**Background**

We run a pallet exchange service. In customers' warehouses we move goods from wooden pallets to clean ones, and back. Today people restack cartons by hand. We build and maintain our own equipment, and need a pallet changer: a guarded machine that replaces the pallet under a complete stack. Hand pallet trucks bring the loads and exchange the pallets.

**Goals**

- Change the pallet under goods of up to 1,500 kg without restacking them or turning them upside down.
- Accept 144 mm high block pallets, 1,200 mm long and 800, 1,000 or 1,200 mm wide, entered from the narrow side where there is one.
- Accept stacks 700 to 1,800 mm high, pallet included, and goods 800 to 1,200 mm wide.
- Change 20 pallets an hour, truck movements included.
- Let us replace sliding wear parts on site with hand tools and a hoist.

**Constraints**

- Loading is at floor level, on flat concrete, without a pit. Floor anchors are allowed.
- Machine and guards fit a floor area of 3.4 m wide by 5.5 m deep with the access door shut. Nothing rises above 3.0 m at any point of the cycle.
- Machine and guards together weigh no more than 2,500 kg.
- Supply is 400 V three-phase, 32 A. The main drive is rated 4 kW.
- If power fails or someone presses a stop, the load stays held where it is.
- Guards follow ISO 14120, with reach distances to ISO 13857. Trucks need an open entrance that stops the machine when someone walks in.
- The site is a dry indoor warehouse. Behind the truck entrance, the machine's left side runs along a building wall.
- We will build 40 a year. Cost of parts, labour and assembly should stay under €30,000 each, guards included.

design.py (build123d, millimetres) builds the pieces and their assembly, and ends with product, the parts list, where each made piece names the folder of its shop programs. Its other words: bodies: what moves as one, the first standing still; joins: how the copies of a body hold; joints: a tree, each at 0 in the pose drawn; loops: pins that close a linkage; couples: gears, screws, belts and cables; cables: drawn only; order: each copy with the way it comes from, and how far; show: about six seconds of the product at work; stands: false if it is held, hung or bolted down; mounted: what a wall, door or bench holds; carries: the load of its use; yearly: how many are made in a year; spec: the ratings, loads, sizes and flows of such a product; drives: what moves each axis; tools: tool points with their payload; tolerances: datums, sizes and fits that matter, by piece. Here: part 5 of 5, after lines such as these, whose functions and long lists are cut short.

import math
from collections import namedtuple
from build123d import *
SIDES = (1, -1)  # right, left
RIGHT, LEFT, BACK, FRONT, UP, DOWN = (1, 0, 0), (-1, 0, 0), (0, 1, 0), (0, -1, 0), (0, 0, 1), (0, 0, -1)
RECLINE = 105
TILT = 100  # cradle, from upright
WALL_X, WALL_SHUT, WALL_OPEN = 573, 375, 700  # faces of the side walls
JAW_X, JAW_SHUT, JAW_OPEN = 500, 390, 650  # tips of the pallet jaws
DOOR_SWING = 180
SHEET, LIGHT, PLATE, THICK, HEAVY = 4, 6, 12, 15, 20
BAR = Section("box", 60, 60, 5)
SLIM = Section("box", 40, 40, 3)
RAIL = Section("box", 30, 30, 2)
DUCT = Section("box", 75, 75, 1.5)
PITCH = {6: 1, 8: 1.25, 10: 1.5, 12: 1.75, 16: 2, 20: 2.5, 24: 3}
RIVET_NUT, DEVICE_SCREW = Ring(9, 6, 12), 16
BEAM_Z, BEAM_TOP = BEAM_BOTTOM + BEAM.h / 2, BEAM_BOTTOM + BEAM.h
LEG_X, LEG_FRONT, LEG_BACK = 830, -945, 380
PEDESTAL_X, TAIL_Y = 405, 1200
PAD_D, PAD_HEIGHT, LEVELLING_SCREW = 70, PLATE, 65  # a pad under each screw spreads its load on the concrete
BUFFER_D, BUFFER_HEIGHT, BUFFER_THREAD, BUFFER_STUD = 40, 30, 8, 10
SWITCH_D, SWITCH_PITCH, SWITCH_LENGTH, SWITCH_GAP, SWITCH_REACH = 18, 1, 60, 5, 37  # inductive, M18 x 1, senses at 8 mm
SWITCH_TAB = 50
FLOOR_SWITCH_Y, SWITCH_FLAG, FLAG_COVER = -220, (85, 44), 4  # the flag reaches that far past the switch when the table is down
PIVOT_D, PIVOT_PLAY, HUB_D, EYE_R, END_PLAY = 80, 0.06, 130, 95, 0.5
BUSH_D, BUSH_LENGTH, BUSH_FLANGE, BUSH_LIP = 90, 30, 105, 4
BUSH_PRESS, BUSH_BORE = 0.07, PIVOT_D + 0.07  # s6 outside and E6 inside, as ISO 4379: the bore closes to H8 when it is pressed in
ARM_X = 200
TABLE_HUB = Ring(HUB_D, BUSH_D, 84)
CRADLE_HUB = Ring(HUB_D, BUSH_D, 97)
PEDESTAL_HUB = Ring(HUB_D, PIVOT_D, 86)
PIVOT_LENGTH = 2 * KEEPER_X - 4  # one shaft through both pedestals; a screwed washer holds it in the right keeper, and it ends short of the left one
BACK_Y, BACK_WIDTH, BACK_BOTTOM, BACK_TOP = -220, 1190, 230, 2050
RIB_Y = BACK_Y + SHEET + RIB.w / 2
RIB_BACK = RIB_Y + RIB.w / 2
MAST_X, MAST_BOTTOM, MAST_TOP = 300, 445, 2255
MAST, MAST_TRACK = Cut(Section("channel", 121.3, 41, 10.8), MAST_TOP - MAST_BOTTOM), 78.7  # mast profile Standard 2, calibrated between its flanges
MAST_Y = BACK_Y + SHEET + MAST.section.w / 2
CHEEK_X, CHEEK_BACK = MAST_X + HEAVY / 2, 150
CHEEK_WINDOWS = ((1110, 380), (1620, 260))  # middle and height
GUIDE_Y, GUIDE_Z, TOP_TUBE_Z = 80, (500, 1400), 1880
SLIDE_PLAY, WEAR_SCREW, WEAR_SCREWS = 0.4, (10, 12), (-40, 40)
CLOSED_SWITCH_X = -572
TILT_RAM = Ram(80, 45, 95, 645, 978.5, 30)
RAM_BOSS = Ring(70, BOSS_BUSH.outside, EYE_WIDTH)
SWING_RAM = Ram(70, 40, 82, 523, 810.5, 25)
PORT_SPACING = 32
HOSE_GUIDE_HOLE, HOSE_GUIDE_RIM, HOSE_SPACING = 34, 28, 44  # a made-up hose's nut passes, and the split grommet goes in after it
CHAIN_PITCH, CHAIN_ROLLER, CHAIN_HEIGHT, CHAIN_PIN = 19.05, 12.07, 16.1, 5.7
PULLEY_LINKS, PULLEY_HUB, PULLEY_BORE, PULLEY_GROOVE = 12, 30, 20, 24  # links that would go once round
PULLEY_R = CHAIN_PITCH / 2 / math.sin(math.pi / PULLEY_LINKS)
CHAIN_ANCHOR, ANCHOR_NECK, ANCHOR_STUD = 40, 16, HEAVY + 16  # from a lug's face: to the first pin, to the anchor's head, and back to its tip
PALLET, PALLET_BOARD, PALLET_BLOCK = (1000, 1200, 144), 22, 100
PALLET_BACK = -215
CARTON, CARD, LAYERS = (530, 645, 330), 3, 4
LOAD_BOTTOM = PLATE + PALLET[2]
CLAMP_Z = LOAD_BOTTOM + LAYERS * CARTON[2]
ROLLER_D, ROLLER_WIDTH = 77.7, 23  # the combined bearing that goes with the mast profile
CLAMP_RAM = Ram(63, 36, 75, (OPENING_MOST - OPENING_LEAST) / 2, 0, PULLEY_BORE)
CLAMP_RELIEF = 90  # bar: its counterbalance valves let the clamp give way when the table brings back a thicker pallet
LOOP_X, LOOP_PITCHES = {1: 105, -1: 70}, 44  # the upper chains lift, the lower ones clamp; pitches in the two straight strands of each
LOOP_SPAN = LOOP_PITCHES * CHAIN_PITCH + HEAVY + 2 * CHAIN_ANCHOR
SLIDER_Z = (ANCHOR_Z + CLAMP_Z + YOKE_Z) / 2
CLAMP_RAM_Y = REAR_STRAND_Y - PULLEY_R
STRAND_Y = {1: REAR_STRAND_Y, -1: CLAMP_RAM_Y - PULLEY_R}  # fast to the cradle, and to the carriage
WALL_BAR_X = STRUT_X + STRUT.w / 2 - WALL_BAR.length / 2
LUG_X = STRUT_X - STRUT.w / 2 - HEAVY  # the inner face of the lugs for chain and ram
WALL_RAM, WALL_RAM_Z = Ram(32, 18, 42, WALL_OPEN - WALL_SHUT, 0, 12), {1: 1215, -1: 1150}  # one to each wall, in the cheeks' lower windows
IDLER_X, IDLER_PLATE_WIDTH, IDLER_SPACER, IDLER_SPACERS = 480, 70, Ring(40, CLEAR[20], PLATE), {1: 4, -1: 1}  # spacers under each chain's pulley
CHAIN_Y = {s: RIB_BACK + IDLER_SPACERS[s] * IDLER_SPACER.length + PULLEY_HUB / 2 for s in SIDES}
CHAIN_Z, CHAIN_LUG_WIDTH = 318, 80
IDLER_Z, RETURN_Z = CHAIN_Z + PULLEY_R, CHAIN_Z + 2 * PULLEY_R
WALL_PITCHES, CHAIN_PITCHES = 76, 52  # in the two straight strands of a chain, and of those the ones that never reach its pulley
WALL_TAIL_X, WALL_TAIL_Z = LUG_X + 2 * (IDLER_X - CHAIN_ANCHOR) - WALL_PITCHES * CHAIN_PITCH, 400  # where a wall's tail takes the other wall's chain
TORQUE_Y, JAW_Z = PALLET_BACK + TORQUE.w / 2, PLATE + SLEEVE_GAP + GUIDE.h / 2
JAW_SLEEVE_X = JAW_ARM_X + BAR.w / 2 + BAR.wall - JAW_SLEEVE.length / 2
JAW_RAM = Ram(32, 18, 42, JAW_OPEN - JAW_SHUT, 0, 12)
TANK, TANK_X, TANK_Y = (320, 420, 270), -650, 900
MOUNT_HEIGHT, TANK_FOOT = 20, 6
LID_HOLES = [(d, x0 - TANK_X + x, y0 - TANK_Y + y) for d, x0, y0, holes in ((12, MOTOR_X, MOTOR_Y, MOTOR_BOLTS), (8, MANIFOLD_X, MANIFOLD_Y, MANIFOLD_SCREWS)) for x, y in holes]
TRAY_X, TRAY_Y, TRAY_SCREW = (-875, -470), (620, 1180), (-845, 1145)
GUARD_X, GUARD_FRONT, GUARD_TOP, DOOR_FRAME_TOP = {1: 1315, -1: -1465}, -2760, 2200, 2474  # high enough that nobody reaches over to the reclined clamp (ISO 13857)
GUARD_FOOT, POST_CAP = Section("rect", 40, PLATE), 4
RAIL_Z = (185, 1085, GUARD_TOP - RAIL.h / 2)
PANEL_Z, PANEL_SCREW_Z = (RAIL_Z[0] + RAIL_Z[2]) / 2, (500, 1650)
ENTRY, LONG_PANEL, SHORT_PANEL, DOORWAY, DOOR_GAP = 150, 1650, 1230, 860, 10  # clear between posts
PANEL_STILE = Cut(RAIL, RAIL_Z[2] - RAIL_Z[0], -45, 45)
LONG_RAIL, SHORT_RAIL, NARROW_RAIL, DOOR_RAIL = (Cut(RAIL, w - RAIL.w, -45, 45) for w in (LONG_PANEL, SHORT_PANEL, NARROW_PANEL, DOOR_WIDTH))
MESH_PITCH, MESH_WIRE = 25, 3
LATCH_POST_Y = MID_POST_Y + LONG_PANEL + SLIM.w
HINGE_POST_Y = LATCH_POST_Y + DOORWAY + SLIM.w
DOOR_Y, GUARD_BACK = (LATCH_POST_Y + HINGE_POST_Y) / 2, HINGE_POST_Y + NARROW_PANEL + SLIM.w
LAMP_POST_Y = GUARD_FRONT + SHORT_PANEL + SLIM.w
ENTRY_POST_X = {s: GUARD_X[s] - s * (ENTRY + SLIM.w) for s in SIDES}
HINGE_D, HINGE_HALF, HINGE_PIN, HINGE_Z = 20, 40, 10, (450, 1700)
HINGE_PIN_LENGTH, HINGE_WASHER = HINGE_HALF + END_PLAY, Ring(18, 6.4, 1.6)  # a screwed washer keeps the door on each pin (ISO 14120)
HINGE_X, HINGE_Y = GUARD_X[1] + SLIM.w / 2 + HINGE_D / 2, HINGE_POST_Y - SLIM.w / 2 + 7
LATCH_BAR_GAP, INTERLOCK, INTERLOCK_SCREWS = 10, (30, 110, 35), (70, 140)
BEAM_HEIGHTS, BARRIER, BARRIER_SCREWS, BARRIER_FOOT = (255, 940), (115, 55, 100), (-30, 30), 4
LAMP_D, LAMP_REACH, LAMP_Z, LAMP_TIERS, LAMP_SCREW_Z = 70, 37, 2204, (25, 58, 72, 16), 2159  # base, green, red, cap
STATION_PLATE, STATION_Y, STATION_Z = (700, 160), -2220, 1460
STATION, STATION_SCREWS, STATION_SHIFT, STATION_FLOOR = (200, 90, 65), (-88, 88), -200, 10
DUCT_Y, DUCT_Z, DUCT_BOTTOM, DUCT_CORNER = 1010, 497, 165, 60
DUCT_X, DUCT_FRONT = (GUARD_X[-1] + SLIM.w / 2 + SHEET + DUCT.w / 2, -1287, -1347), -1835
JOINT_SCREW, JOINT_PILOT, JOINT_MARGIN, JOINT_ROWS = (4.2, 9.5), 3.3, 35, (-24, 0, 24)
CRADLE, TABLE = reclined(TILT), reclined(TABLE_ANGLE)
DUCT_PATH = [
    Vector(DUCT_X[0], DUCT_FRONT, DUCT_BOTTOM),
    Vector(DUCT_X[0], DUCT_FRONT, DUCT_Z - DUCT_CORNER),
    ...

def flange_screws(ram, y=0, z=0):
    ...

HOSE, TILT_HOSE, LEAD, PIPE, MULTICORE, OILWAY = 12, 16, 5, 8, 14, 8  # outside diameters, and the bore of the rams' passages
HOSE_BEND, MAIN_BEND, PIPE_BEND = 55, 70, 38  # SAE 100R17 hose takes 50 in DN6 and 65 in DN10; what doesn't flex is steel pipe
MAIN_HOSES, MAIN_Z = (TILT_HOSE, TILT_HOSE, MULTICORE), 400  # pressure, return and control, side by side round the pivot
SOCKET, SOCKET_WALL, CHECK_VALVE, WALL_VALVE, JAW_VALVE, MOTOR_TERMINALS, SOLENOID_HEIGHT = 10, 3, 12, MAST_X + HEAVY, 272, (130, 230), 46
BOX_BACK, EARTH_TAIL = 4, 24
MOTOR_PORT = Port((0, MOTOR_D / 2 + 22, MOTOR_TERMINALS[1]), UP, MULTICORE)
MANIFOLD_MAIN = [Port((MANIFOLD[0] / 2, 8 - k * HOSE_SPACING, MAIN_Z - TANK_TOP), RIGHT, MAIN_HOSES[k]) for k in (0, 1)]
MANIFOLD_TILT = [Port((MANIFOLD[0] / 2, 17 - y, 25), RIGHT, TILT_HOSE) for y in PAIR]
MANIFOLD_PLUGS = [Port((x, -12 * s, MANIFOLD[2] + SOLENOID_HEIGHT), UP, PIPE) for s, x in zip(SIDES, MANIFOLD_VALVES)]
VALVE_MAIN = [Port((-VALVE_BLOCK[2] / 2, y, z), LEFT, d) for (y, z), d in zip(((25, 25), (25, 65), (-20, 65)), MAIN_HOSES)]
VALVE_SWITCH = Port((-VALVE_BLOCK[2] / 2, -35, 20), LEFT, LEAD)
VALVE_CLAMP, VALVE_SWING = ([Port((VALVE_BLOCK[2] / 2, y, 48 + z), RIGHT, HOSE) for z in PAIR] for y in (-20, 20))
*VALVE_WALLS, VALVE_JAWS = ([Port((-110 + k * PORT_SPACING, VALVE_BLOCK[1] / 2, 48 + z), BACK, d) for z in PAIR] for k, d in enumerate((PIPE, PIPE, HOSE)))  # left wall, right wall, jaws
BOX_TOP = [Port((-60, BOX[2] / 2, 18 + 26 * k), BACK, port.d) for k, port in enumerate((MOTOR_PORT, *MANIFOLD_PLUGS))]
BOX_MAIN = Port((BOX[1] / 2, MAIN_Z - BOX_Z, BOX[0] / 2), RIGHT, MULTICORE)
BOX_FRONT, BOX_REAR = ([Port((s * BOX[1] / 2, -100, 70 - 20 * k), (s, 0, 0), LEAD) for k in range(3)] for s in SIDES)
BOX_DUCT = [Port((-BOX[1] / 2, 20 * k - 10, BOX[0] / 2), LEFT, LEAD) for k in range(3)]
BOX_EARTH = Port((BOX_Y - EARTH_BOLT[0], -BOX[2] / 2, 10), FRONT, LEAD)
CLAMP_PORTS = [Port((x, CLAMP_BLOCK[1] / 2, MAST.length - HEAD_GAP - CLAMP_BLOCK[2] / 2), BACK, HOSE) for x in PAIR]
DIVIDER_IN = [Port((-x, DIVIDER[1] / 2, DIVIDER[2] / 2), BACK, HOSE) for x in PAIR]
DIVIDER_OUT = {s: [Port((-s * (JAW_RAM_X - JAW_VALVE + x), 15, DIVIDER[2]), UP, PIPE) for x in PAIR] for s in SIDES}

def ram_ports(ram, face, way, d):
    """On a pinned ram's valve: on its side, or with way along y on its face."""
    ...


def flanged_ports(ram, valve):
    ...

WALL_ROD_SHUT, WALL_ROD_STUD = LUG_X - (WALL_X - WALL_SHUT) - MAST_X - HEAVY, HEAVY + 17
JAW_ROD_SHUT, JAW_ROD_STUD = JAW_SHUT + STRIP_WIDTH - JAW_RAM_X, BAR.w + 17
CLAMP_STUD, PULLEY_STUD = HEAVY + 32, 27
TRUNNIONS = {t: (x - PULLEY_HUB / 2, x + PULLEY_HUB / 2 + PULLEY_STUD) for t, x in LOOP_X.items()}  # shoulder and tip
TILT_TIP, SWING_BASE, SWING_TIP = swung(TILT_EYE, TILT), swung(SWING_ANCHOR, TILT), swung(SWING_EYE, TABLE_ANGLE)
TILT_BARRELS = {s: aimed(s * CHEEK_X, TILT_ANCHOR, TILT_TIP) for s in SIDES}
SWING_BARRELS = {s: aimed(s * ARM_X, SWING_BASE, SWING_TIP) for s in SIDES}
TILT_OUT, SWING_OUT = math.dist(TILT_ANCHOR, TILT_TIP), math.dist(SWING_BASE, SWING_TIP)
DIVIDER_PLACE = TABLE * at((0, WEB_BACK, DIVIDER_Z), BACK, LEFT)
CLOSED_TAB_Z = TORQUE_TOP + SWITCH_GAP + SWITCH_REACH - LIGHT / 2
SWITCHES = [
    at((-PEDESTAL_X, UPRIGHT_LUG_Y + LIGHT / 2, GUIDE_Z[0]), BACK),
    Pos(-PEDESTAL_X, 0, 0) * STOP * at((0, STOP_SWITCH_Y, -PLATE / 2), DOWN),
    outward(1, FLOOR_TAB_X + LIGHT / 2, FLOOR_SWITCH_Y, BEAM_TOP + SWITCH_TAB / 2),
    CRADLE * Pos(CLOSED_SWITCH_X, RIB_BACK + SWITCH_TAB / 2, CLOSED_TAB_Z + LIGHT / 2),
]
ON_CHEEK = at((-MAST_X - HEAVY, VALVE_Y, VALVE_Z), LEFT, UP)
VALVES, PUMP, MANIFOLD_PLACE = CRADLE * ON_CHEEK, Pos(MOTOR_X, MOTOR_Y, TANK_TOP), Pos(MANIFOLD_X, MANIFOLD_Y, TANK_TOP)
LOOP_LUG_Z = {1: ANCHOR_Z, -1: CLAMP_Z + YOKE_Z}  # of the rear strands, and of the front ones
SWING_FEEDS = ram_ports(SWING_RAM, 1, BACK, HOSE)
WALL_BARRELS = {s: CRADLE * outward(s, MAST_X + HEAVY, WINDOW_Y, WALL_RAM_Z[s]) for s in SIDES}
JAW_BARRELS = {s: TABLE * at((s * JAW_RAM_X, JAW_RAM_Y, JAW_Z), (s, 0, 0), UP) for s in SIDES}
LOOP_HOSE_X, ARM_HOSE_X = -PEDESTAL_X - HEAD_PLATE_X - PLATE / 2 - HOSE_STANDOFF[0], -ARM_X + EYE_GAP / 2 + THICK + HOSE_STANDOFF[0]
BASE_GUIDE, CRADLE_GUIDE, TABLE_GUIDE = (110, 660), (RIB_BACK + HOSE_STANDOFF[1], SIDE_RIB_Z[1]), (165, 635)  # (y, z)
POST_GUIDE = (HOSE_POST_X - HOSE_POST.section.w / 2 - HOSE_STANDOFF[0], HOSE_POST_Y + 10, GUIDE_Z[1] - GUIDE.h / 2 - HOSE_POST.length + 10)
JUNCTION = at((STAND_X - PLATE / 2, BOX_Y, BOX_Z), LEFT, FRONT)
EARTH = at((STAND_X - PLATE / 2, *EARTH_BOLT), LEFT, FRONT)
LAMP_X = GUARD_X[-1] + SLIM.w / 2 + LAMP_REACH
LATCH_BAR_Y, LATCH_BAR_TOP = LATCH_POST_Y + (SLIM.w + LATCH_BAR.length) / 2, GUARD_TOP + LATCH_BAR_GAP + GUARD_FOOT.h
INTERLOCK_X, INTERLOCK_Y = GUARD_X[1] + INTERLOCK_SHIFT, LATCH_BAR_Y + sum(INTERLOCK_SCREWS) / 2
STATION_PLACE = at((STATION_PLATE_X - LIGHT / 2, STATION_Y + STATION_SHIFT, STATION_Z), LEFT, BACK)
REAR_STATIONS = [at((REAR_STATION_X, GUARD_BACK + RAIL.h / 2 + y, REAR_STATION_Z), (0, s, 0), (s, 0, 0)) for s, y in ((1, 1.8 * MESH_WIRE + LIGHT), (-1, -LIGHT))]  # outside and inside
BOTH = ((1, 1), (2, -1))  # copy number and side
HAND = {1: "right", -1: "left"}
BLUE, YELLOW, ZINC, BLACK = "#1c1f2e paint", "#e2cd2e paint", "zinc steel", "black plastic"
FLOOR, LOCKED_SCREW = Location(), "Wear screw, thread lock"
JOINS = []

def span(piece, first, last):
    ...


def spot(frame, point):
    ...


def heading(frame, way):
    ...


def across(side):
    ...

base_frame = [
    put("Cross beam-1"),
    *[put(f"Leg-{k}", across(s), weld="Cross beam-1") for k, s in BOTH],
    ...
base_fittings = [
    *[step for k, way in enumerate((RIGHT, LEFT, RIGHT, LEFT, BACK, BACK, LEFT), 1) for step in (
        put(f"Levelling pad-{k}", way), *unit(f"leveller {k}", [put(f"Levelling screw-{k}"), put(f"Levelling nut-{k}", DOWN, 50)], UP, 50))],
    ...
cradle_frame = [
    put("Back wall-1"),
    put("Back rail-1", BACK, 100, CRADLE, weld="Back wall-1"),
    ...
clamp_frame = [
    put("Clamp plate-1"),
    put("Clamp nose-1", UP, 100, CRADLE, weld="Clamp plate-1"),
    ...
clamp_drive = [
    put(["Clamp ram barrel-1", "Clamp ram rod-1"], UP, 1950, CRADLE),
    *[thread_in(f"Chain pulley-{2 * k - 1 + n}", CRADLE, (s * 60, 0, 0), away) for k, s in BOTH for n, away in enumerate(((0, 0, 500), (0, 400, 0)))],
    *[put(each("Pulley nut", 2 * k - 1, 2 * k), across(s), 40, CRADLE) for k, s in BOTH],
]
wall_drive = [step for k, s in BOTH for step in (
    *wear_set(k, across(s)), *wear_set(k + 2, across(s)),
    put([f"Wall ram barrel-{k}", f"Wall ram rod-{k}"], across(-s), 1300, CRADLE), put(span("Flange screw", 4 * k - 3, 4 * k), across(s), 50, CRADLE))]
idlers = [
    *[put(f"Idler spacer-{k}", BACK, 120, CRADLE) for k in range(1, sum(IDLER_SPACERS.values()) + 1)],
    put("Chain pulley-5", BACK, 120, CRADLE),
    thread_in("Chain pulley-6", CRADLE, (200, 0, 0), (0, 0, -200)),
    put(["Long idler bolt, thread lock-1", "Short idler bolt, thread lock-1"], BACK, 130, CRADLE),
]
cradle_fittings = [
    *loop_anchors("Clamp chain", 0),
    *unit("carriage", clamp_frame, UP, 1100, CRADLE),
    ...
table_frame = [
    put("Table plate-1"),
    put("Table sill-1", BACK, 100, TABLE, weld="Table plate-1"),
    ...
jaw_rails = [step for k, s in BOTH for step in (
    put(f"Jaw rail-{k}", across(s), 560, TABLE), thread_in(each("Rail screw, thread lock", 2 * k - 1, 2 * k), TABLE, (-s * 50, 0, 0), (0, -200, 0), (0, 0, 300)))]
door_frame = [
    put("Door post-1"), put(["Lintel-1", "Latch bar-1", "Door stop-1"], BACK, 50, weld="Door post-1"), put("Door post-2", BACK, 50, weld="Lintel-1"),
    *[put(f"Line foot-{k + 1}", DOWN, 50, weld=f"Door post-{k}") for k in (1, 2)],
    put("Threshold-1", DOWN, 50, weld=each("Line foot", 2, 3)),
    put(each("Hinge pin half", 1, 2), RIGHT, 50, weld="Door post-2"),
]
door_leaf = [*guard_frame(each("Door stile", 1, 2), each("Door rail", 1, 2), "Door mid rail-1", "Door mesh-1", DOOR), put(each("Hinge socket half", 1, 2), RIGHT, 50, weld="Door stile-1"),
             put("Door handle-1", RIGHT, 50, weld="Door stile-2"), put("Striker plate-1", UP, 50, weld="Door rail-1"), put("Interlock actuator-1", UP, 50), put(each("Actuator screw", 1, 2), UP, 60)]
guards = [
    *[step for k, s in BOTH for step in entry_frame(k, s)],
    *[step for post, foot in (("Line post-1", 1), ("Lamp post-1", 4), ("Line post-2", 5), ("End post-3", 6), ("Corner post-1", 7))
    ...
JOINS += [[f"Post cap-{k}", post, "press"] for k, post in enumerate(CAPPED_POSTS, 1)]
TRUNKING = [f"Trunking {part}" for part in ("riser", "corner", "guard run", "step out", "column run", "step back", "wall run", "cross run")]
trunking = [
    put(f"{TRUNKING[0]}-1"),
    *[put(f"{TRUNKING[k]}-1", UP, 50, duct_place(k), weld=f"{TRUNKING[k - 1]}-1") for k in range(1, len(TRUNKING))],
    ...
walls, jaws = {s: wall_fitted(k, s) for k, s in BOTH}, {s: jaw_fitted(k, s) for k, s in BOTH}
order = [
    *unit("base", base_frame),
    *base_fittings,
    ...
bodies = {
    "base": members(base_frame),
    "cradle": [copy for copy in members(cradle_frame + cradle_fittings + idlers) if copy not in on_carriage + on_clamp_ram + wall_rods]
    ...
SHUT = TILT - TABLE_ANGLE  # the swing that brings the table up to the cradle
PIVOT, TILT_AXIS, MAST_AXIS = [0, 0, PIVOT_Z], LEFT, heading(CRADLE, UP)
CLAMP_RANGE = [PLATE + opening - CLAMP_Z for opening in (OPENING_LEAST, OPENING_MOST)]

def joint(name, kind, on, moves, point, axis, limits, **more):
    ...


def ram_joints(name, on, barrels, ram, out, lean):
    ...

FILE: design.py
joints = [
    # The end switches let the cradle tilt only with the table shut, and the table swing only with the cradle right back, so the table never passes the floor.
    joint("tilt", "hinge", "base", "cradle", PIVOT, TILT_AXIS, (-TILT, RECLINE - TILT), after={"swing": SHUT}),
    joint("swing", "hinge", "cradle", "table", PIVOT, TILT_AXIS, (SHUT - RECLINE, SHUT), after={"tilt": RECLINE - TILT}),
    joint("clamp ram", "slide", "cradle", "clamp ram", spot(CRADLE, (0, CLAMP_RAM_Y, SLIDER_Z)), MAST_AXIS, [v / 2 for v in CLAMP_RANGE]),
    joint("top clamp", "slide", "cradle", "top clamp", spot(CRADLE, (0, MAST_Y, CLAMP_Z)), MAST_AXIS, CLAMP_RANGE),
    *[joint(f"{HAND[s]} wall", "slide", "cradle", f"{HAND[s]} wall", spot(CRADLE, (s * WALL_BAR_X, GUIDE_Y, GUIDE_Z[0])), across(s), (WALL_SHUT - WALL_X, WALL_OPEN - WALL_X)) for s in SIDES],
    *[joint(f"{HAND[s]} jaw", "slide", "table", f"{HAND[s]} jaw", spot(TABLE, (s * JAW_SLEEVE_X, TORQUE_Y, JAW_Z)), across(s), (JAW_SHUT - JAW_X, JAW_OPEN - JAW_X)) for s in SIDES],
    *ram_joints("tilt", "base", TILT_BARRELS, TILT_RAM, TILT_OUT, (-15, 15)),
    *ram_joints("swing", "cradle", SWING_BARRELS, SWING_RAM, SWING_OUT, (-15, 15)),
    {"name": "pump", "type": "hinge", "on": "base", "moves": "pump", "at": list(PUMP.position), "axis": UP},  # turns at 1,450 rpm while any ram moves; oil carries the drive on
    joint("door", "hinge", "base", "door", (HINGE_X, HINGE_Y, HINGE_Z[0]), UP, (0, DOOR_SWING), holds_by="hand"),  # the interlock's magnet keeps it shut
    # The jaws hold the pallet, and walls and top clamp the goods; each lies loose only when these are open
    joint("pallet", "slide", "table", "pallet", spot(TABLE, (0, PALLET_BACK, PLATE)), heading(TABLE, FRONT), (0, PALLET[1] + 100), loose=True),
    joint("goods", "slide", "cradle", "goods", spot(CRADLE, (0, BACK_Y, LOAD_BOTTOM)), heading(CRADLE, FRONT), (0, PALLET[1] + 100), loose=True),
]

# ---------------------------------------------------------------- pieces
MADE = {
    ("structural steel S355", BLUE): """Leg, Cross beam, Rear beam, Tail beam, Beam cap, Foot, Pedestal post, Pedestal brace, Brace saddle, Pedestal plate, Pedestal gusset, Pedestal hub, Stop pad,
        Switch lug, Switch tab, Tilt lug, Hose guide, Jaw hose guide, Hose post, Pack tray, Box stand, Back wall, Back rail, Belly rib, Back stile, Centre rib, Middle rib, Side rib, Rib cap,
        Mast foot, Mast head, Head block, Cradle cheek, Cradle hub, Ram boss, Guide tube, Top tube, Top tube cap, Swing lug, Anchor lug, Wall ram plate, Idler plate, Clamp plate, Clamp arm,
        Clamp nose, Clamp rib, Bar cap, Clamp blade, Clamp yoke, Yoke lug, Side wall, Wall stile, Wall rail, Wall rib, Outrigger, Wall strut, Wall brace, Corner gusset, Wall bar,
        Wall link, Chain lug, Wall tail, Tail lug, Ram lug, Table plate, Table sill, Table web, Table cheek, Entry guide, Torque tube, Arm plate, Table hub, Rail web, Jaw ram plate,
        Jaw sleeve, Jaw saddle, Jaw arm, Jaw tail, Jaw strip""",
    ("structural steel S355", ZINC): "Levelling pad, Keeper, Pin retainer, Idler spacer, Switch flag, Jaw rail, Jaw rest",
    ("alloy steel 42CrMo4", "steel"): "Tilt pin, Swing pin",
    ("hardened shaft steel", "steel"): "Pivot shaft",
    ("phosphor bronze", "bronze"): "Pivot bush",
    ("acetal (POM)", BLACK): "Wear strip",
    ("mild steel S235", YELLOW): """Entry post, End post, Line post, Corner post, Lamp post, Door post, Lintel, Threshold, Entry foot, Line foot, Entry rail, Panel stile, Door stile,
        Long rail, Short rail, Narrow rail, Door rail, Long mid rail, Short mid rail, Narrow mid rail, Door mid rail, Latch bar, Striker plate, Door stop, Rear station plate""",
    ("mild steel S235", "#9a9a92 paint"): "Station plate",
    ("mild steel S235", ZINC): ", ".join([*TRUNKING, "Trunking strap", "Trunking flange", "Wear shim"]),
}
STANDARD = {
    "Keeper bolt, thread lock": "ISO4017 M10x25", "Motor bolt, thread lock": "ISO4017 M12x25", "Retainer bolt, thread lock": "ISO4017 M8x16",
    "Long idler bolt, thread lock": "ISO4017 M20x100", "Short idler bolt, thread lock": "ISO4017 M20x60", LOCKED_SCREW: "ISO4026 M{}x{}".format(*WEAR_SCREW),
    "Levelling screw": f"ISO4017 M20x{LEVELLING_SCREW}", "Head bolt": "ISO4017 M16x50", "Earth bolt": "ISO4017 M8x12", "Joint screw": "TAPPING {}x{}".format(*JOINT_SCREW),
    "Rail screw, thread lock": "ISO4762 M10x40", "Divider screw": "ISO4762 M8x80", "Flag screw": "ISO4762 M8x20", "Hinge screw": f"ISO4762 M6x{DEVICE_SCREW}",
    "Manifold screw": "ISO4762 M8x120", "Flange screw": "ISO4762 M8x35", "Valve screw": "ISO4762 M8x100", "Rest screw": "ISO10642 M8x20",
    "Panel screw": f"ISO4762 M6x{DEVICE_SCREW}", "Device screw": f"ISO4762 M6x{DEVICE_SCREW}", "Interlock screw": "ISO4762 M6x45", "Actuator screw": "ISO4762 M6x50",
    "Chain nut": "ISO4032 M12", "Levelling nut": "ISO4032 M20", "Mount nut": "ISO7040 M10", "Jaw nut": "ISO7040 M12", "Wall nut": "ISO7040 M12", "Pulley nut": "ISO7040 M20",
    "Roller nut": "ISO7040 M24", "Clamp ram nut": "ISO7040 M24",
}


def thread(d, start, end, male=True, pitch=0):
    return {"male": male, "d": d, "pitch": pitch or PITCH[d], "from": list(start), "to": list(end)}

def stud(d, start, end, pitch=0):
    return thread(d, (0, 0, start), (0, 0, end), pitch=pitch)


def bought(name, finish, grams, *threads, material="steel", **more):
    return {"bought": name, "finish": finish, "material": material, "grams": grams, **({"threads": list(threads)} if threads else {}), **more}


def ram_name(ram, extra):
    return f"double-acting hydraulic cylinder {ram.bore}/{ram.rod} x {ram.stroke:g}, 160 bar, {extra}"


def flange_threads(ram):
    return [thread(8, (x, y, 0), (x, y, -16), male=False) for x, y in flange_screws(ram)]


CHAIN_STUD = thread(12, (ANCHOR_NECK, 0, 0), (-ANCHOR_STUD, 0, 0))
TILT_NAME = ram_name(TILT_RAM, "cushioned, with counterbalance valves, a spherical eye and a screwed clevis")
SWING_NAME = ram_name(SWING_RAM, "cushioned, with counterbalance valves and spherical eyes, one of them screwed")
CLAMP_NAME = ram_name(CLAMP_RAM, f"with through rod, trunnions and counterbalance valves set to {CLAMP_RELIEF} bar")
WALL_NAME = ram_name(WALL_RAM, "with front flange and check valve")
JAW_NAME = ram_name(JAW_RAM, "with front flange and check valve")
LIGHT_NAME = "stack light 70 mm, 24 V 5 W, red and green LED"
STATION_NAME, HINGE_NAME = "push-button station 24 V with emergency stop", "weld-on hinge 20 x 80 with tapped pin"
TANK_NAME = "hydraulic tank 30 L with gear pump 12.5 L/min, coupling and return filter"
MOTOR_NAME = "three-phase motor IEC 112 B5, 400 V 4 kW, 1450 rpm, with thermal protector"
CHAIN_NAME = "roller chain ISO 606 12B-1"
BOUGHT = {
    "Tilt ram barrel": bought(TILT_NAME, BLUE, 21000), "Tilt ram rod": bought(TILT_NAME, "chrome", 15000),
    "Swing ram barrel": bought(SWING_NAME, BLUE, 12500), "Swing ram rod": bought(SWING_NAME, "chrome", 9000),
    "Clamp ram barrel": bought(CLAMP_NAME, BLUE, 17000, *[thread(20, (s * (tip - PULLEY_STUD - 2 * PITCH[20]), 0, t * LOOP_SPAN / 2), (s * tip, 0, t * LOOP_SPAN / 2)) for s in SIDES for t, (_, tip) in TRUNNIONS.items()]),
    "Clamp ram rod": bought(CLAMP_NAME, "chrome", 15000, stud(24, 0, -CLAMP_STUD), stud(24, MAST.length, MAST.length + CLAMP_STUD)),
    "Wall ram barrel": bought(WALL_NAME, BLUE, 2200, *flange_threads(WALL_RAM)), "Wall ram rod": bought(WALL_NAME, "chrome", 1450, stud(12, 0, WALL_ROD_STUD)),
    "Jaw ram barrel": bought(JAW_NAME, BLUE, 1900, *flange_threads(JAW_RAM)), "Jaw ram rod": bought(JAW_NAME, "chrome", 950, stud(12, BAR.w - 10, JAW_ROD_STUD)),
    "Flow divider": bought("gear flow divider, 2 x 2 cm3, 210 bar, with phasing relief valves", "steel", 3500),
    "Clamp chain": bought(f"{CHAIN_NAME}, {LOOP_PITCHES + PULLEY_LINKS // 2} links, with M12 anchor bolt", "blackened steel", 105, CHAIN_STUD),
    "Wall chain": bought(f"{CHAIN_NAME}, {WALL_PITCHES + PULLEY_LINKS // 2} links, with M12 anchor bolt", "blackened steel", 1250, CHAIN_STUD),
    "Chain anchor": bought("M12 anchor bolt for 12B-1 links", "blackened steel", 90, CHAIN_STUD),
    "Mast channel": bought(f"mast profile Standard 2, 121.3 x 41 in S450, {MAST.length} long", BLUE, round(20.9 * MAST.length, -2)),
    "Pivot shim": bought("pack of shim rings DIN 988 80 x 100", "steel", 88),
    "Hinge washer": bought("washer ISO 7093 M6", ZINC, 3),
    "Boss bush": bought("wrapped plain bearing ISO 3547 30 x 34 x 40, PTFE lined", "steel", 60),
    "Rivet nut": bought("blind rivet nut M6, knurled, flush head", ZINC, 3, thread(6, (0, 0, 0), (0, 0, RIVET_NUT.length), male=False)),
    "Earth terminal": bought("ring terminal 6 mm2, M8", "nickel", 3, material="copper"),
    "Chain pulley": bought("flanged chain pulley on a sealed needle bearing, bore 20", "steel", 600),
    "Mast roller": bought(f"combined roller bearing {ROLLER_D} with adjustable axial roller and M24 stud", "steel", 1500, stud(24, -HEAVY + 2, -CLAMP_STUD)),
    "Oil tank": bought(TANK_NAME, BLUE, 53000, *[thread(d, (x, y, TANK[2]), (x, y, TANK[2] - PLATE), male=False) for d, x, y in LID_HOLES]), "Pump shaft": bought(TANK_NAME, "steel", 1200),
    "Pump motor": bought(MOTOR_NAME, "#23252b paint", 22000), "Motor rotor": bought(MOTOR_NAME, "steel", 11000),
    "Grommet": bought("split rubber grommet 16 x 34 x 6", "black rubber", 10, material="rubber NBR"),
    "Trunking grommet": bought("rubber grommet 20 x 25 x 1.5", "black rubber", 2, material="rubber NBR"),
    "Manifold": bought("manifold with relief valve 160 bar, gauge and two size 6 solenoid valves 24 V 30 W", "steel", 19000),
    "Valve block": bought("valve block with four size 6 solenoid valves 24 V 30 W, reducing valves and pressure switches", "steel", 21000),
    "Pack mount": bought("rubber mount 40 x 20 M10", "black rubber", 90, stud(10, 0, -BUFFER_STUD), stud(10, MOUNT_HEIGHT, MOUNT_HEIGHT + 20)),
    "Buffer": bought("rubber buffer 40 x 30 M8", "black rubber", 80, stud(BUFFER_THREAD, 0, -BUFFER_STUD)),
    "Grease nipple": bought("grease nipple DIN 71412 A M6", ZINC, 3, stud(6, 0, -6)),
    "Machine anchor": bought("wedge anchor M16", ZINC, 125), "Guard anchor": bought("wedge anchor M10", ZINC, 32),
    "Junction box": bought("junction box IP65 with terminals and 48-pole plug, 400 V 32 A", "#c9c9c2 paint", 4200),
    "Proximity switch": bought("inductive proximity sensor M18 x 1, 8 mm, 24 V, with M12 plug", "nickel", 65, stud(SWITCH_D, 0, -SWITCH_REACH, SWITCH_PITCH), material="brass"),
    "Barrier sender": bought("safety light barrier sender 24 V in housing", "#d9be1c plastic", 600, material="PC"),
    "Barrier receiver": bought("safety light barrier receiver 24 V in housing", "#d9be1c plastic", 600, material="PC"),
    "Stack light base": bought(LIGHT_NAME, BLACK, 150, material="PC"), "Green lamp": bought(LIGHT_NAME, "#12753f plastic", 70, material="PC"),
    "Red lamp": bought(LIGHT_NAME, "#e8242c plastic", 80, material="PC"), "Lamp cap": bought(LIGHT_NAME, BLACK, 20, material="PC"),
    "Control station": bought(STATION_NAME, "#b8b8b0 plastic", 400, material="PC"), "Emergency stop button": bought(STATION_NAME, "#d01818 plastic", 45, material="PC"),
    "Start button": bought(STATION_NAME, "#12753f plastic", 25, material="PC"), "Reset key switch": bought(STATION_NAME, "nickel", 50, material="brass"),
    "Reset button": bought(STATION_NAME, "#1f4fa8 plastic", 25, material="PC"),
    "Door interlock": bought("coded safety switch 24 V with magnetic latch 30 N", "#a5281e plastic", 150, material="PC"),
    "Interlock actuator": bought("coded actuator with latching magnet", "#a5281e plastic", 130, material="PC"),
    "Door handle": bought("weld-on bow handle 120 x 45", YELLOW, 75),
    "Hinge pin half": bought(HINGE_NAME, YELLOW, 150, thread(6, (0, 0, HINGE_PIN_LENGTH), (0, 0, HINGE_PIN_LENGTH - DEVICE_SCREW), male=False)), "Hinge socket half": bought(HINGE_NAME, YELLOW, 170),
    "Post cap": bought("ribbed tube insert 40 x 40", BLACK, 9, material="LDPE"),
    **{f"{size} mesh": bought(f"welded wire mesh 25 x 25 x 3, {width:g} x {PANEL_STILE.length:g}", YELLOW, round(4.44e-3 * width * PANEL_STILE.length))
       for size, width in (("Entry", ENTRY), ("Long", LONG_RAIL.length), ("Short", SHORT_RAIL.length), ("Narrow", NARROW_RAIL.length), ("Door", DOOR_RAIL.length))},
    "Pallet": bought("wooden block pallet 1200 x 1000", "pine", 25000, material="pine", prop=True),
    "Carton": bought("carton of goods {} x {} x {}".format(*CARTON), "#bf9560 paint", 3000, material="card", prop=True),
}
pieces = {
    **{name: {"folder": name.lower().replace(" ", "_"), "material": material, "finish": finish} for (material, finish), names in MADE.items() for name in map(str.strip, names.split(","))},
    **{name: {"bought": standard} for name, standard in STANDARD.items()},
    **BOUGHT,
}


# ---------------------------------------------------------------- hoses and cables
SWITCH_TAIL, WINDOW_HOSE_Y = SWITCH_LENGTH - SWITCH_REACH, (20, 52)
RIGHT_OUTSIDE, REAR_OUTSIDE = GUARD_X[1] + SLIM.w / 2 + LEAD, GUARD_BACK + SLIM.w / 2 + LEAD
UNDER_RAIL, OVER_LINTEL = RAIL_Z[0] - RAIL.h / 2 - LEAD, DOOR_FRAME_TOP + POST_CAP + 2 * LEAD


def laid(body, frame, radius, *corners):
    """Points and directions of a run that goes straight from corner to corner, and is bent to the radius at each."""
    points = [Vector(spot(frame, corner)) for corner in corners]
    ways = [(b - a).normalized() for a, b in zip(points, points[1:])]
    marks = [(points[0], ways[0])]
    for corner, before, after in zip(points[1:], ways, ways[1:]):
        setback = radius * math.tan(math.radians(before.get_angle(after)) / 2)
        marks += [(corner - before * setback, before), (corner + after * setback, after)]
    return [[body, [round(v, 2) for v in point], [round(v, 4) for v in way]] for point, way in marks + [(points[-1], ways[-1])]]


def cable(d, *runs, finish="black rubber"):
    """Between two runs it hangs free."""
    return {"d": d, "finish": finish, "through": [mark for run in runs for mark in run]}


def plugged(body, frame, port):
    """The end of a free span, in a port."""
    return [[body, spot(frame, port.at), heading(frame, -Vector(port.way))]]


def link_hose(name, barrels, ram, face, d, k):
    """Takes the oil on from the left ram to the right one."""
    start = [f"left {name} barrel", spot(barrels[-1], ram_ports(ram, face, RIGHT, d)[k].at), RIGHT]
    return cable(d, [start], plugged(f"right {name} barrel", barrels[1], ram_ports(ram, face, LEFT, d)[k]))


def tilt_hose(k):
    x, y, z = spot(MANIFOLD_PLACE, MANIFOLD_TILT[k].at)
    return cable(TILT_HOSE, laid("base", FLOOR, 0, (x, y, z), (x + 85, y, z)), plugged("left tilt barrel", TILT_BARRELS[-1], ram_ports(TILT_RAM, -1, LEFT, TILT_HOSE)[k]))


def pivot_line(k):
    """From the power pack or the junction box, in a loop round the pivot, to the valve block."""
    x, (y, z), end = LOOP_HOSE_X - k * HOSE_SPACING, CRADLE_GUIDE, spot(ON_CHEEK, VALVE_MAIN[k].at)
    start = spot(JUNCTION, BOX_MAIN.at) if k == 2 else spot(MANIFOLD_PLACE, MANIFOLD_MAIN[k].at)
    source = [start, (start[0], 560, MAIN_Z), (x, 560, MAIN_Z)] if k == 2 else [start, (x, start[1], MAIN_Z)]
    return cable(MAIN_HOSES[k], laid("base", FLOOR, MAIN_BEND, *source, (x, sum(BASE_GUIDE) - MAIN_Z, MAIN_Z), (x, BASE_GUIDE[0] - 20, BASE_GUIDE[1] + 20)),
                 laid("cradle", CRADLE, MAIN_BEND, (x, y, z - 30), (x, y, z + 50), (*end[:2], end[2] - 60), end))


def through_window(ports, k, x):
    """From the valve block through the cheek's lower window, to x."""
    start = spot(ON_CHEEK, ports[k].at)
    return start, (start[0], WINDOW_HOSE_Y[k], start[2]), (x, WINDOW_HOSE_Y[k], start[2])


def swing_hose(k):
    (x, y, z), window = spot(ON_CHEEK, VALVE_SWING[k].at), CHEEK_WINDOWS[1][0] + 20 + k * PORT_SPACING
    return cable(HOSE, laid("cradle", CRADLE, HOSE_BEND, (x, y, z), (x, y, z + 50), (x - 20, 0, window), (10 - MAST_X, 0, window)), plugged("left swing barrel", SWING_BARRELS[-1], SWING_FEEDS[1 - k]))


def clamp_pipe(k):
    """Up the left cheek, and under the mast's head to the clamp ram's rod."""
    (x, y, z), end, lane = spot(ON_CHEEK, VALVE_CLAMP[k].at), spot(Pos(0, CLAMP_RAM_Y, MAST_BOTTOM), CLAMP_PORTS[k].at), k * PORT_SPACING - 10
    return cable(HOSE, laid("cradle", CRADLE, PIPE_BEND, (x, y, z), (x, y, end[2] - 160), (x, lane, end[2]), (end[0], lane, end[2]), end), finish=ZINC)


def wall_pipe(side, k):
    """Behind the wall rams, to the valve of one of them."""
    end, lane = spot(CRADLE.inverse() * WALL_BARRELS[side], flanged_ports(WALL_RAM, WALL_VALVE)[::side][k].at), 90 + 20 * k
    return cable(PIPE, laid("cradle", CRADLE, 3 * PIPE, *through_window(VALVE_WALLS[side > 0], k, -ARM_X), (-100, lane, end[2]), (end[0], lane, end[2]), end), finish=ZINC)


def jaw_hose(k):
    """Over the wall rams and down the hose post; it loops behind the pivot shaft to the left arm, and follows that to the flow divider."""
    x, (y, z), end = ARM_HOSE_X + (1 - k) * HOSE_SPACING, TABLE_GUIDE, spot(TABLE.inverse() * DIVIDER_PLACE, DIVIDER_IN[1 - k].at)
    *across_cradle, turn = through_window(VALVE_JAWS, k, -10 - 70 * k)
    drop = POST_GUIDE[0] - k * HOSE_SPACING, POST_GUIDE[1]
    return cable(HOSE, laid("cradle", CRADLE, HOSE_BEND, *across_cradle, turn, (*drop, turn[2]), (*drop, POST_GUIDE[2] - 20)),
                 laid("table", TABLE, HOSE_BEND, (x, y - 20, z + 20), (x, y + 45, z - 45), (x, y + 45, 290), (*end[:2], end[2] + 80), end))


def jaw_pipe(side, k):
    start, end = spot(TABLE.inverse() * DIVIDER_PLACE, DIVIDER_OUT[side][k].at), spot(TABLE.inverse() * JAW_BARRELS[side], flanged_ports(JAW_RAM, JAW_VALVE)[k].at)
    return cable(PIPE, laid("table", TABLE, 3 * PIPE, start, (*end[:2], start[2]), end), finish=ZINC)


def pack_cable(source, frame, port):
    """From the top of the junction box, over its stand, down onto the motor's terminals or a valve."""
    start, end = spot(JUNCTION, source.at), spot(frame, port.at)
    return cable(port.d, laid("base", FLOOR, 45, start, (*start[:2], start[2] + 60), (start[0], end[1], start[2] + 60), (*end[:2], start[2] + 60), end))


def earth_lead():
    start, end = spot(JUNCTION, BOX_EARTH.at), spot(EARTH, (0, EARTH_TAIL, LEAD / 2 + 1.5))
    return cable(LEAD, [["base", start, DOWN], ["base", end, DOWN]], finish="#7a9a1e plastic")


def switch_lead(k, *corners):
    """From a switch on the base to the front of the junction box."""
    x, y, z = spot(JUNCTION, BOX_FRONT[k].at)
    return cable(LEAD, laid("base", FLOOR, 16, *[spot(SWITCHES[k], (0, 0, SWITCH_TAIL + run)) for run in (0, 24)], *corners, (x, 560 + 30 * k, z), (x, y, z)))


def cradle_lead():
    """From the table-shut switch under the chains, up between the back stile and the idler plate, and along the left cheek to the valve block."""
    x, y, end, gap, under = CLOSED_SWITCH_X, RIB_BACK + SWITCH_TAB / 2, spot(ON_CHEEK, VALVE_SWITCH.at), -IDLER_X - IDLER_PLATE_WIDTH / 2 - 15, CHAIN_Z - 24
    return cable(LEAD, laid("cradle", CRADLE, 16, (x, y, CLOSED_TAB_Z + LIGHT / 2 + SWITCH_TAIL), (x, y, under), (gap, y, under), (gap, RIB_Y, under), (gap, RIB_Y, 425), (gap, RIB_BACK + LEAD, 455),
                            (gap, RIB_BACK + LEAD, 540), (end[0], RIB_BACK + LEAD, 730), (end[0], RIB_BACK + LEAD, end[2] - 90), (*end[:2], end[2] - 40), end))


def trunking_lead(k, *corners):
    """Up into the riser, through the trunking, and out by its grommet to the side of the junction box."""
    *inside, (_, y, z) = [tuple(point + Vector(6, -6, 6) * (k - 1)) for point in DUCT_PATH[1:]]
    end = spot(JUNCTION, BOX_DUCT[k].at)
    return cable(LEAD, laid("base", FLOOR, 16, *corners, (*inside[0][:2], DUCT_BOTTOM - 20 - 6 * k), *inside, (end[0], y, z), (end[0], DUCT_Y - DUCT.w / 2 - 15, z), (end[0], end[1] + 25, end[2]), end))


def rear_lead(k, *corners):
    """Down to the foot of the rear guard, and along it to the junction box."""
    (x, y, _), z, end = corners[-1], RAIL_Z[0] - 8 * k, spot(JUNCTION, BOX_REAR[k].at)
    return laid("base", FLOOR, 16, *corners, (x, y, z), (end[0] + 45, y, z), (end[0], y, z - 45), (end[0], TRAY_Y[1], z - 45), (end[0], end[1] + 80, end[2]), end)


def fence_lead(k, *corners):
    """From the latch post over the door's lintel and the narrow panel to the rear guard."""
    x, behind, top = GUARD_X[1] + 8 * k, HINGE_POST_Y + SLIM.w / 2 + 2 * LEAD, GUARD_TOP + POST_CAP + 2 * LEAD
    return rear_lead(k, *corners, (x, corners[-1][1] + 60, OVER_LINTEL), (x, behind, OVER_LINTEL), (x, behind, top), (x, REAR_OUTSIDE, top))


def interlock_lead():
    """Arches from the interlock to the latch post."""
    foot, crown = LATCH_BAR_TOP + INTERLOCK[2], LATCH_BAR_TOP + INTERLOCK[2] + 110
    arch = laid("base", FLOOR, 80, (INTERLOCK_X, INTERLOCK_Y, foot), (INTERLOCK_X, INTERLOCK_Y, crown), (INTERLOCK_X, LATCH_POST_Y + 100, crown))
    return cable(LEAD, arch, fence_lead(1, (INTERLOCK_X, LATCH_POST_Y + 90, crown), (RIGHT_OUTSIDE + 5, LATCH_POST_Y + 45, crown), (RIGHT_OUTSIDE + 5, LATCH_POST_Y + 45, OVER_LINTEL + 10),
                                        (GUARD_X[1] + 8, LATCH_POST_Y + 100, OVER_LINTEL + 10)))


def station_leads():
    """From the inner rear station through the mesh to the outer one, and from that to the junction box."""
    outer, inner = (spot(place, (s * MESH_PITCH / 2, STATION[1] / 2, STATION[2] / 2)) for s, place in zip(SIDES, REAR_STATIONS))
    (x, y, z), through_mesh = spot(REAR_STATIONS[0], (-40, STATION[1] / 2, STATION[2] / 2)), PANEL_Z - 1.5 * MESH_PITCH
    return [cable(LEAD, laid("base", FLOOR, 25, inner, (*inner[:2], through_mesh), (*outer[:2], through_mesh), outer)),
            cable(LEAD, rear_lead(2, (x, y, z), (x, y, z - 40), (x, REAR_OUTSIDE + 7, z - 90)))]


def barrier_lead(side):
    """From the upper housing down the entry post to the lower one."""
    x, y, (low, high) = ENTRY_POST_X[side], GUARD_FRONT + SLIM.w / 2 + 10, BEAM_HEIGHTS
    housing, run = x + side * SLIM.w / 2, x - side * 18
    return cable(LEAD, laid("base", FLOOR, 16, (housing, y, high + 44), (run, y, high + 44), (run, y, low + 44), (housing, y, low + 44)))


def barrier_loop(side, reach):
    """The corners of the slack loop under the lower housing, which swings out by reach."""
    x, y = ENTRY_POST_X[side] + side * 60, GUARD_FRONT + SLIM.w / 2 + BARRIER[1] / 2
    return (x, y, BEAM_HEIGHTS[0] - BARRIER[2] / 2), (x, y, 175), (x + reach, y, 160), (x + reach, y + 20, 100), (x, y + 70, 110), (x, y + 130, UNDER_RAIL)


def clamp_strand(side, level):
    anchor, pulley_z = HEAVY / 2 + CHAIN_ANCHOR + CHAIN_HEIGHT / 2, SLIDER_Z + level * LOOP_SPAN / 2
    marks = (("cradle", STRAND_Y[1], LOOP_LUG_Z[1] + level * (anchor + CHAIN_PITCH), (0, 0, level)), ("clamp ram", STRAND_Y[1], pulley_z, (0, 0, level)),
             ("clamp ram", CLAMP_RAM_Y, pulley_z + level * PULLEY_R, FRONT),
             ("clamp ram", STRAND_Y[-1], pulley_z, (0, 0, -level)), ("top clamp", STRAND_Y[-1], LOOP_LUG_Z[-1] + level * anchor, (0, 0, -level)))
    return cable(CHAIN_ROLLER, [[body, spot(CRADLE, (side * LOOP_X[level], y, z)), heading(CRADLE, way)] for body, y, z, way in marks], finish="blackened steel")


def wall_strand(side):
    own, other, pulley_x = f"{HAND[side]} wall", f"{HAND[-side]} wall", -side * IDLER_X
    marks = ((own, side * (LUG_X - CHAIN_ANCHOR - CHAIN_PITCHES * CHAIN_PITCH), CHAIN_Z, across(-side)), ("cradle", pulley_x, CHAIN_Z, across(-side)), ("cradle", pulley_x - side * PULLEY_R, IDLER_Z, UP),
             ("cradle", pulley_x, RETURN_Z, across(side)), (other, -side * (WALL_TAIL_X + CHAIN_ANCHOR + CHAIN_HEIGHT / 2), RETURN_Z, across(side)))
    return cable(CHAIN_ROLLER, [[body, spot(CRADLE, (x, CHAIN_Y[side], z)), heading(CRADLE, way)] for body, x, z, way in marks], finish="blackened steel")


# Electrics. Isolator, two contactors, motor breaker, 24 V supply, PLC and safety relay stand in a cabinet of their own; its cable ends at the junction box's plug.
# Rails: 400 V three-phase and earth, 32 A, from the cabinet's contactors; the motor takes 8.5 A, 60 A for a moment as it starts.
#        24 V DC from the cabinet's 10 A supply, always on, fused at 2 A, for switches, barrier, station and lamps (0.8 A).
#        24 V DC valve rail, fused at 6 A, through the safety relay; a coil takes 1.25 A, and no more than four are on together.
# Pump motor: contactors and motor breaker; 4 x 2.5 mm2, with earth, from the junction box. A 6 mm2 lead earths the base at a bolt of its own.
# Unloading and tilt valves on the manifold: PLC outputs of 2 A; one lead of 4 x 0.75 mm2 each.
# Swing, clamp, wall and jaw valves, three pressure switches and the table-shut switch: PLC outputs and inputs; 18 x 0.75 mm2 round the pivot to the valve block.
# Upright, reclined and table-down switches: PLC inputs; leads of 3 x 0.34 mm2 to the junction box.
# Barrier senders, stack light (PLC outputs) and station: leads through the trunking. Barrier receivers, door interlock and rear stations: leads along the guards.
# Brakes: a counterbalance or piloted check valve on every ram shuts by its spring when the oil pressure falls.
# Stop circuit: three emergency stops (front, rear outside and rear inside), barrier and door interlock, in two channels, open the safety relay, which drops both contactors and the valve rail.
# After the truck has passed the barrier with the table down and the cradle at either end, the front station's reset button closes the relay again, by a monitored input and a core of that station's lead.
# After the door, or the barrier at any other time, it resets only by the key at the rear, outside, from where the floor behind the machine is seen; whoever goes there takes the key along, which bars both resets.
cables = [
    *[wall_strand(s) for s in SIDES],
    *[clamp_strand(s, t) for s in SIDES for t in SIDES],
    *[pivot_line(k) for k in range(3)],
    *[hose(k) for hose in (tilt_hose, swing_hose, clamp_pipe, jaw_hose) for k in (0, 1)],
    *[pipe(s, k) for pipe in (wall_pipe, jaw_pipe) for s in SIDES for k in (0, 1)],
    *[link_hose(*ram, k) for ram in (("tilt", TILT_BARRELS, TILT_RAM, -1, TILT_HOSE), ("swing", SWING_BARRELS, SWING_RAM, 1, HOSE)) for k in (0, 1)],
    *[pack_cable(*ends) for ends in zip(BOX_TOP, (PUMP, MANIFOLD_PLACE, MANIFOLD_PLACE), (MOTOR_PORT, *MANIFOLD_PLUGS))],
    switch_lead(0, (-PEDESTAL_X, 207, 465), (-600, 207, 465), (-620, 300, 330)),
    switch_lead(1, (-PEDESTAL_X, 600, 370), (-600, 590, 330)),
    switch_lead(2, (LEG_X + 20, FLOOR_SWITCH_Y + 70, BEAM_TOP + LEAD), (LEG_X - 30, 275, BEAM_TOP + LEAD), (30 - LEG_X, 275, BEAM_TOP + LEAD), (-LEG_X, 420, 200)),
    cradle_lead(),
    earth_lead(),
    *[barrier_lead(s) for s in SIDES],
    trunking_lead(0, *barrier_loop(-1, -35), (GUARD_X[-1], GUARD_FRONT + 300, UNDER_RAIL), (GUARD_X[-1], DUCT_FRONT - 60, UNDER_RAIL)),
    trunking_lead(1, spot(STATION_PLACE, (0, STATION[1] / 2, 12)), spot(STATION_PLACE, (0, STATION_Z - UNDER_RAIL + 10, 12)), (GUARD_X[-1] - 20, DUCT_FRONT - 20, UNDER_RAIL - 10)),
    trunking_lead(2, (LAMP_X - 10, LAMP_POST_Y + 25, LAMP_Z), (LAMP_X - 10, LAMP_POST_Y + 25, LAMP_Z - 40), (GUARD_X[-1], LAMP_POST_Y + 25, LAMP_Z - 110), (GUARD_X[-1], LAMP_POST_Y + 25, UNDER_RAIL + 40),
                  (GUARD_X[-1] - 28, LAMP_POST_Y + 25, UNDER_RAIL), (GUARD_X[-1] - 28, LAMP_POST_Y - 50, UNDER_RAIL), (GUARD_X[-1], DUCT_FRONT + 60, UNDER_RAIL)),
    cable(LEAD, fence_lead(0, *barrier_loop(1, -150), (RIGHT_OUTSIDE, GUARD_FRONT + 300, UNDER_RAIL), (RIGHT_OUTSIDE, GUARD_FRONT + 400, RAIL_Z[0]), (RIGHT_OUTSIDE, LATCH_POST_Y, RAIL_Z[0]),
                           (RIGHT_OUTSIDE, LATCH_POST_Y, OVER_LINTEL))),
    interlock_lead(),
    *station_leads(),
]

PAYLOAD, FLOORED = 1500, SHUT - RECLINE
RELIEF, CLAMP_OIL, WALL_OIL, JAW_OIL = 160, 75, 80, 110  # bar: the relief valve, and the three reducing valves as they are set and sealed
TILT_TORQUE, SWING_TORQUE = 27000, 21500  # N m from two rams at the relief pressure, where their cranks are shortest; the rated load asks under 20,000
OPEN = {"clamp ram": CLAMP_RANGE[1] / 2, "left wall": WALL_OPEN - WALL_X}


def jaws_at(x):
    return {f"{HAND[s]} jaw": x - JAW_X for s in SIDES}


def ring_force(ram, bar):
    """Newtons from the oil on the rod's side of the piston."""
    return round(math.pi / 4 * (ram.bore**2 - ram.rod**2) * bar / 10, -2)


def drive(name, ram, k, rating, speed):
    """A valve caps the pressure, so the peak is the rating; the speed is the mean of out and back; the brake is the ram's load-holding valve"""
    return {"joint": name, "by": [f"{ram} barrel-{k}", f"{ram} rod-{k}"], "rated": rating, "peak": rating, "speed": speed, "brake": True}


product = {
    "name": "Reclining pallet changer",
    "yearly": 40,
    "pieces": pieces,
    "bodies": bodies,
    "joins": JOINS,
    "joints": joints,

    "loops": [{"between": [f"{HAND[s]} {ram} rod", body], "at": [s * x, *tip], "axis": RIGHT} for ram, body, x, tip in (("tilt", "cradle", CHEEK_X, TILT_TIP), ("swing", "table", ARM_X, SWING_TIP)) for s in SIDES],
    "couples": [
        # Four roller chains round the clamp ram's pulleys double its travel. Two more, each from one wall to the other's tail, keep the walls equal both ways.
        {"follows": "top clamp", "drive": "clamp ram", "ratio": 2, "cable": True},
        {"follows": "right wall", "drive": "left wall", "ratio": 1, "cable": True},
    ],
    "drives": [
        drive("tilt", "Tilt ram", 1, TILT_TORQUE, 4),
        drive("swing", "Swing ram", 1, SWING_TORQUE, 6),
        drive("clamp ram", "Clamp ram", 1, ring_force(CLAMP_RAM, CLAMP_OIL), 50),  # half of it reaches the goods
        drive("left wall", "Wall ram", 2, 2 * ring_force(WALL_RAM, WALL_OIL), 50),
        # Each jaw has a section of the flow divider, so both travel alike whatever they meet, and centre the pallet; its relief valves even them up at every full opening.
        *[drive(f"{HAND[s]} jaw", "Jaw ram", k, ring_force(JAW_RAM, JAW_OIL), 50) for k, s in BOTH],
    ],
    "tools": [{"on": "Table plate-1", "at": spot(TABLE, (0, PALLET_BACK - PALLET[1] / 2, PLATE)), "payload_kg": PAYLOAD}],
    "carries": [{"on": ["Back wall-1"], "newtons": 9.81 * PAYLOAD}],  # spread over the wall and its ribs
    "cables": cables,
    "order": order,
    "show": [
        {"move": {"tilt": RECLINE - TILT, "swing": FLOORED}, "seconds": 0.7},
        {"move": jaws_at(JAW_OPEN), "seconds": 0.3},
        {"move": {"pallet": PALLET[1]}, "seconds": 0.5},
        {"move": {"pallet": 0}, "seconds": 0.5},
        {"move": jaws_at(JAW_X), "seconds": 0.3},
        {"move": {"tilt": RECLINE - TILT, "swing": SHUT}, "seconds": 1},
        {"move": {"tilt": -TILT, "swing": SHUT}, "seconds": 1.3},
        {"move": {**OPEN, **jaws_at(JAW_OPEN)}, "seconds": 0.6},
        {"move": {**dict.fromkeys(OPEN, 0), **jaws_at(JAW_X)}, "seconds": 0.5},
        {"move": {"tilt": 0, "swing": SHUT}, "seconds": 1},
    ],
    "stands": False,
    "mounted": span("Levelling pad", 1, 7) + span("Machine anchor", 1, 6) + span("Entry foot", 1, 4) + span("Line foot", 1, 7) + span("Guard anchor", 1, 18),
    "tolerances": {
        **{name: {"general": "ISO 2768-mK", "features": [{"at": [0, hub.bore / 2, 0], "size": "H7", "ra": 1.6}]}
           for name, hub in (("Pedestal hub", PEDESTAL_HUB), ("Cradle hub", CRADLE_HUB), ("Table hub", TABLE_HUB), ("Ram boss", RAM_BOSS))},
        "Pivot bush": {"general": "ISO 2768-mK", "features": [{"at": [d / 2, 0, -BUSH_LENGTH / 2], "size": "js6", "ra": 0.8} for d in (BUSH_D + BUSH_PRESS, BUSH_BORE)]},
        "Pivot shaft": {"general": "ISO 2768-mK", "features": [{"at": [(PIVOT_D - PIVOT_PLAY) / 2, 0, -PIVOT_LENGTH / 2], "size": "js6", "ra": 0.4}]},
    },
    "spec": {
        "grams": 2260000,
        "volts": 400,
        "watts": 4000,
        "flows": [{"of": "oil", "bar": RELIEF, "bore": OILWAY, "in": spot(TILT_BARRELS[-1], (2 - x, y, z)), "out": spot(TILT_BARRELS[-1], (x - 2, y, z))}
                  for (x, y, z), _, _ in ram_ports(TILT_RAM, -1, RIGHT, TILT_HOSE)],
    },
}
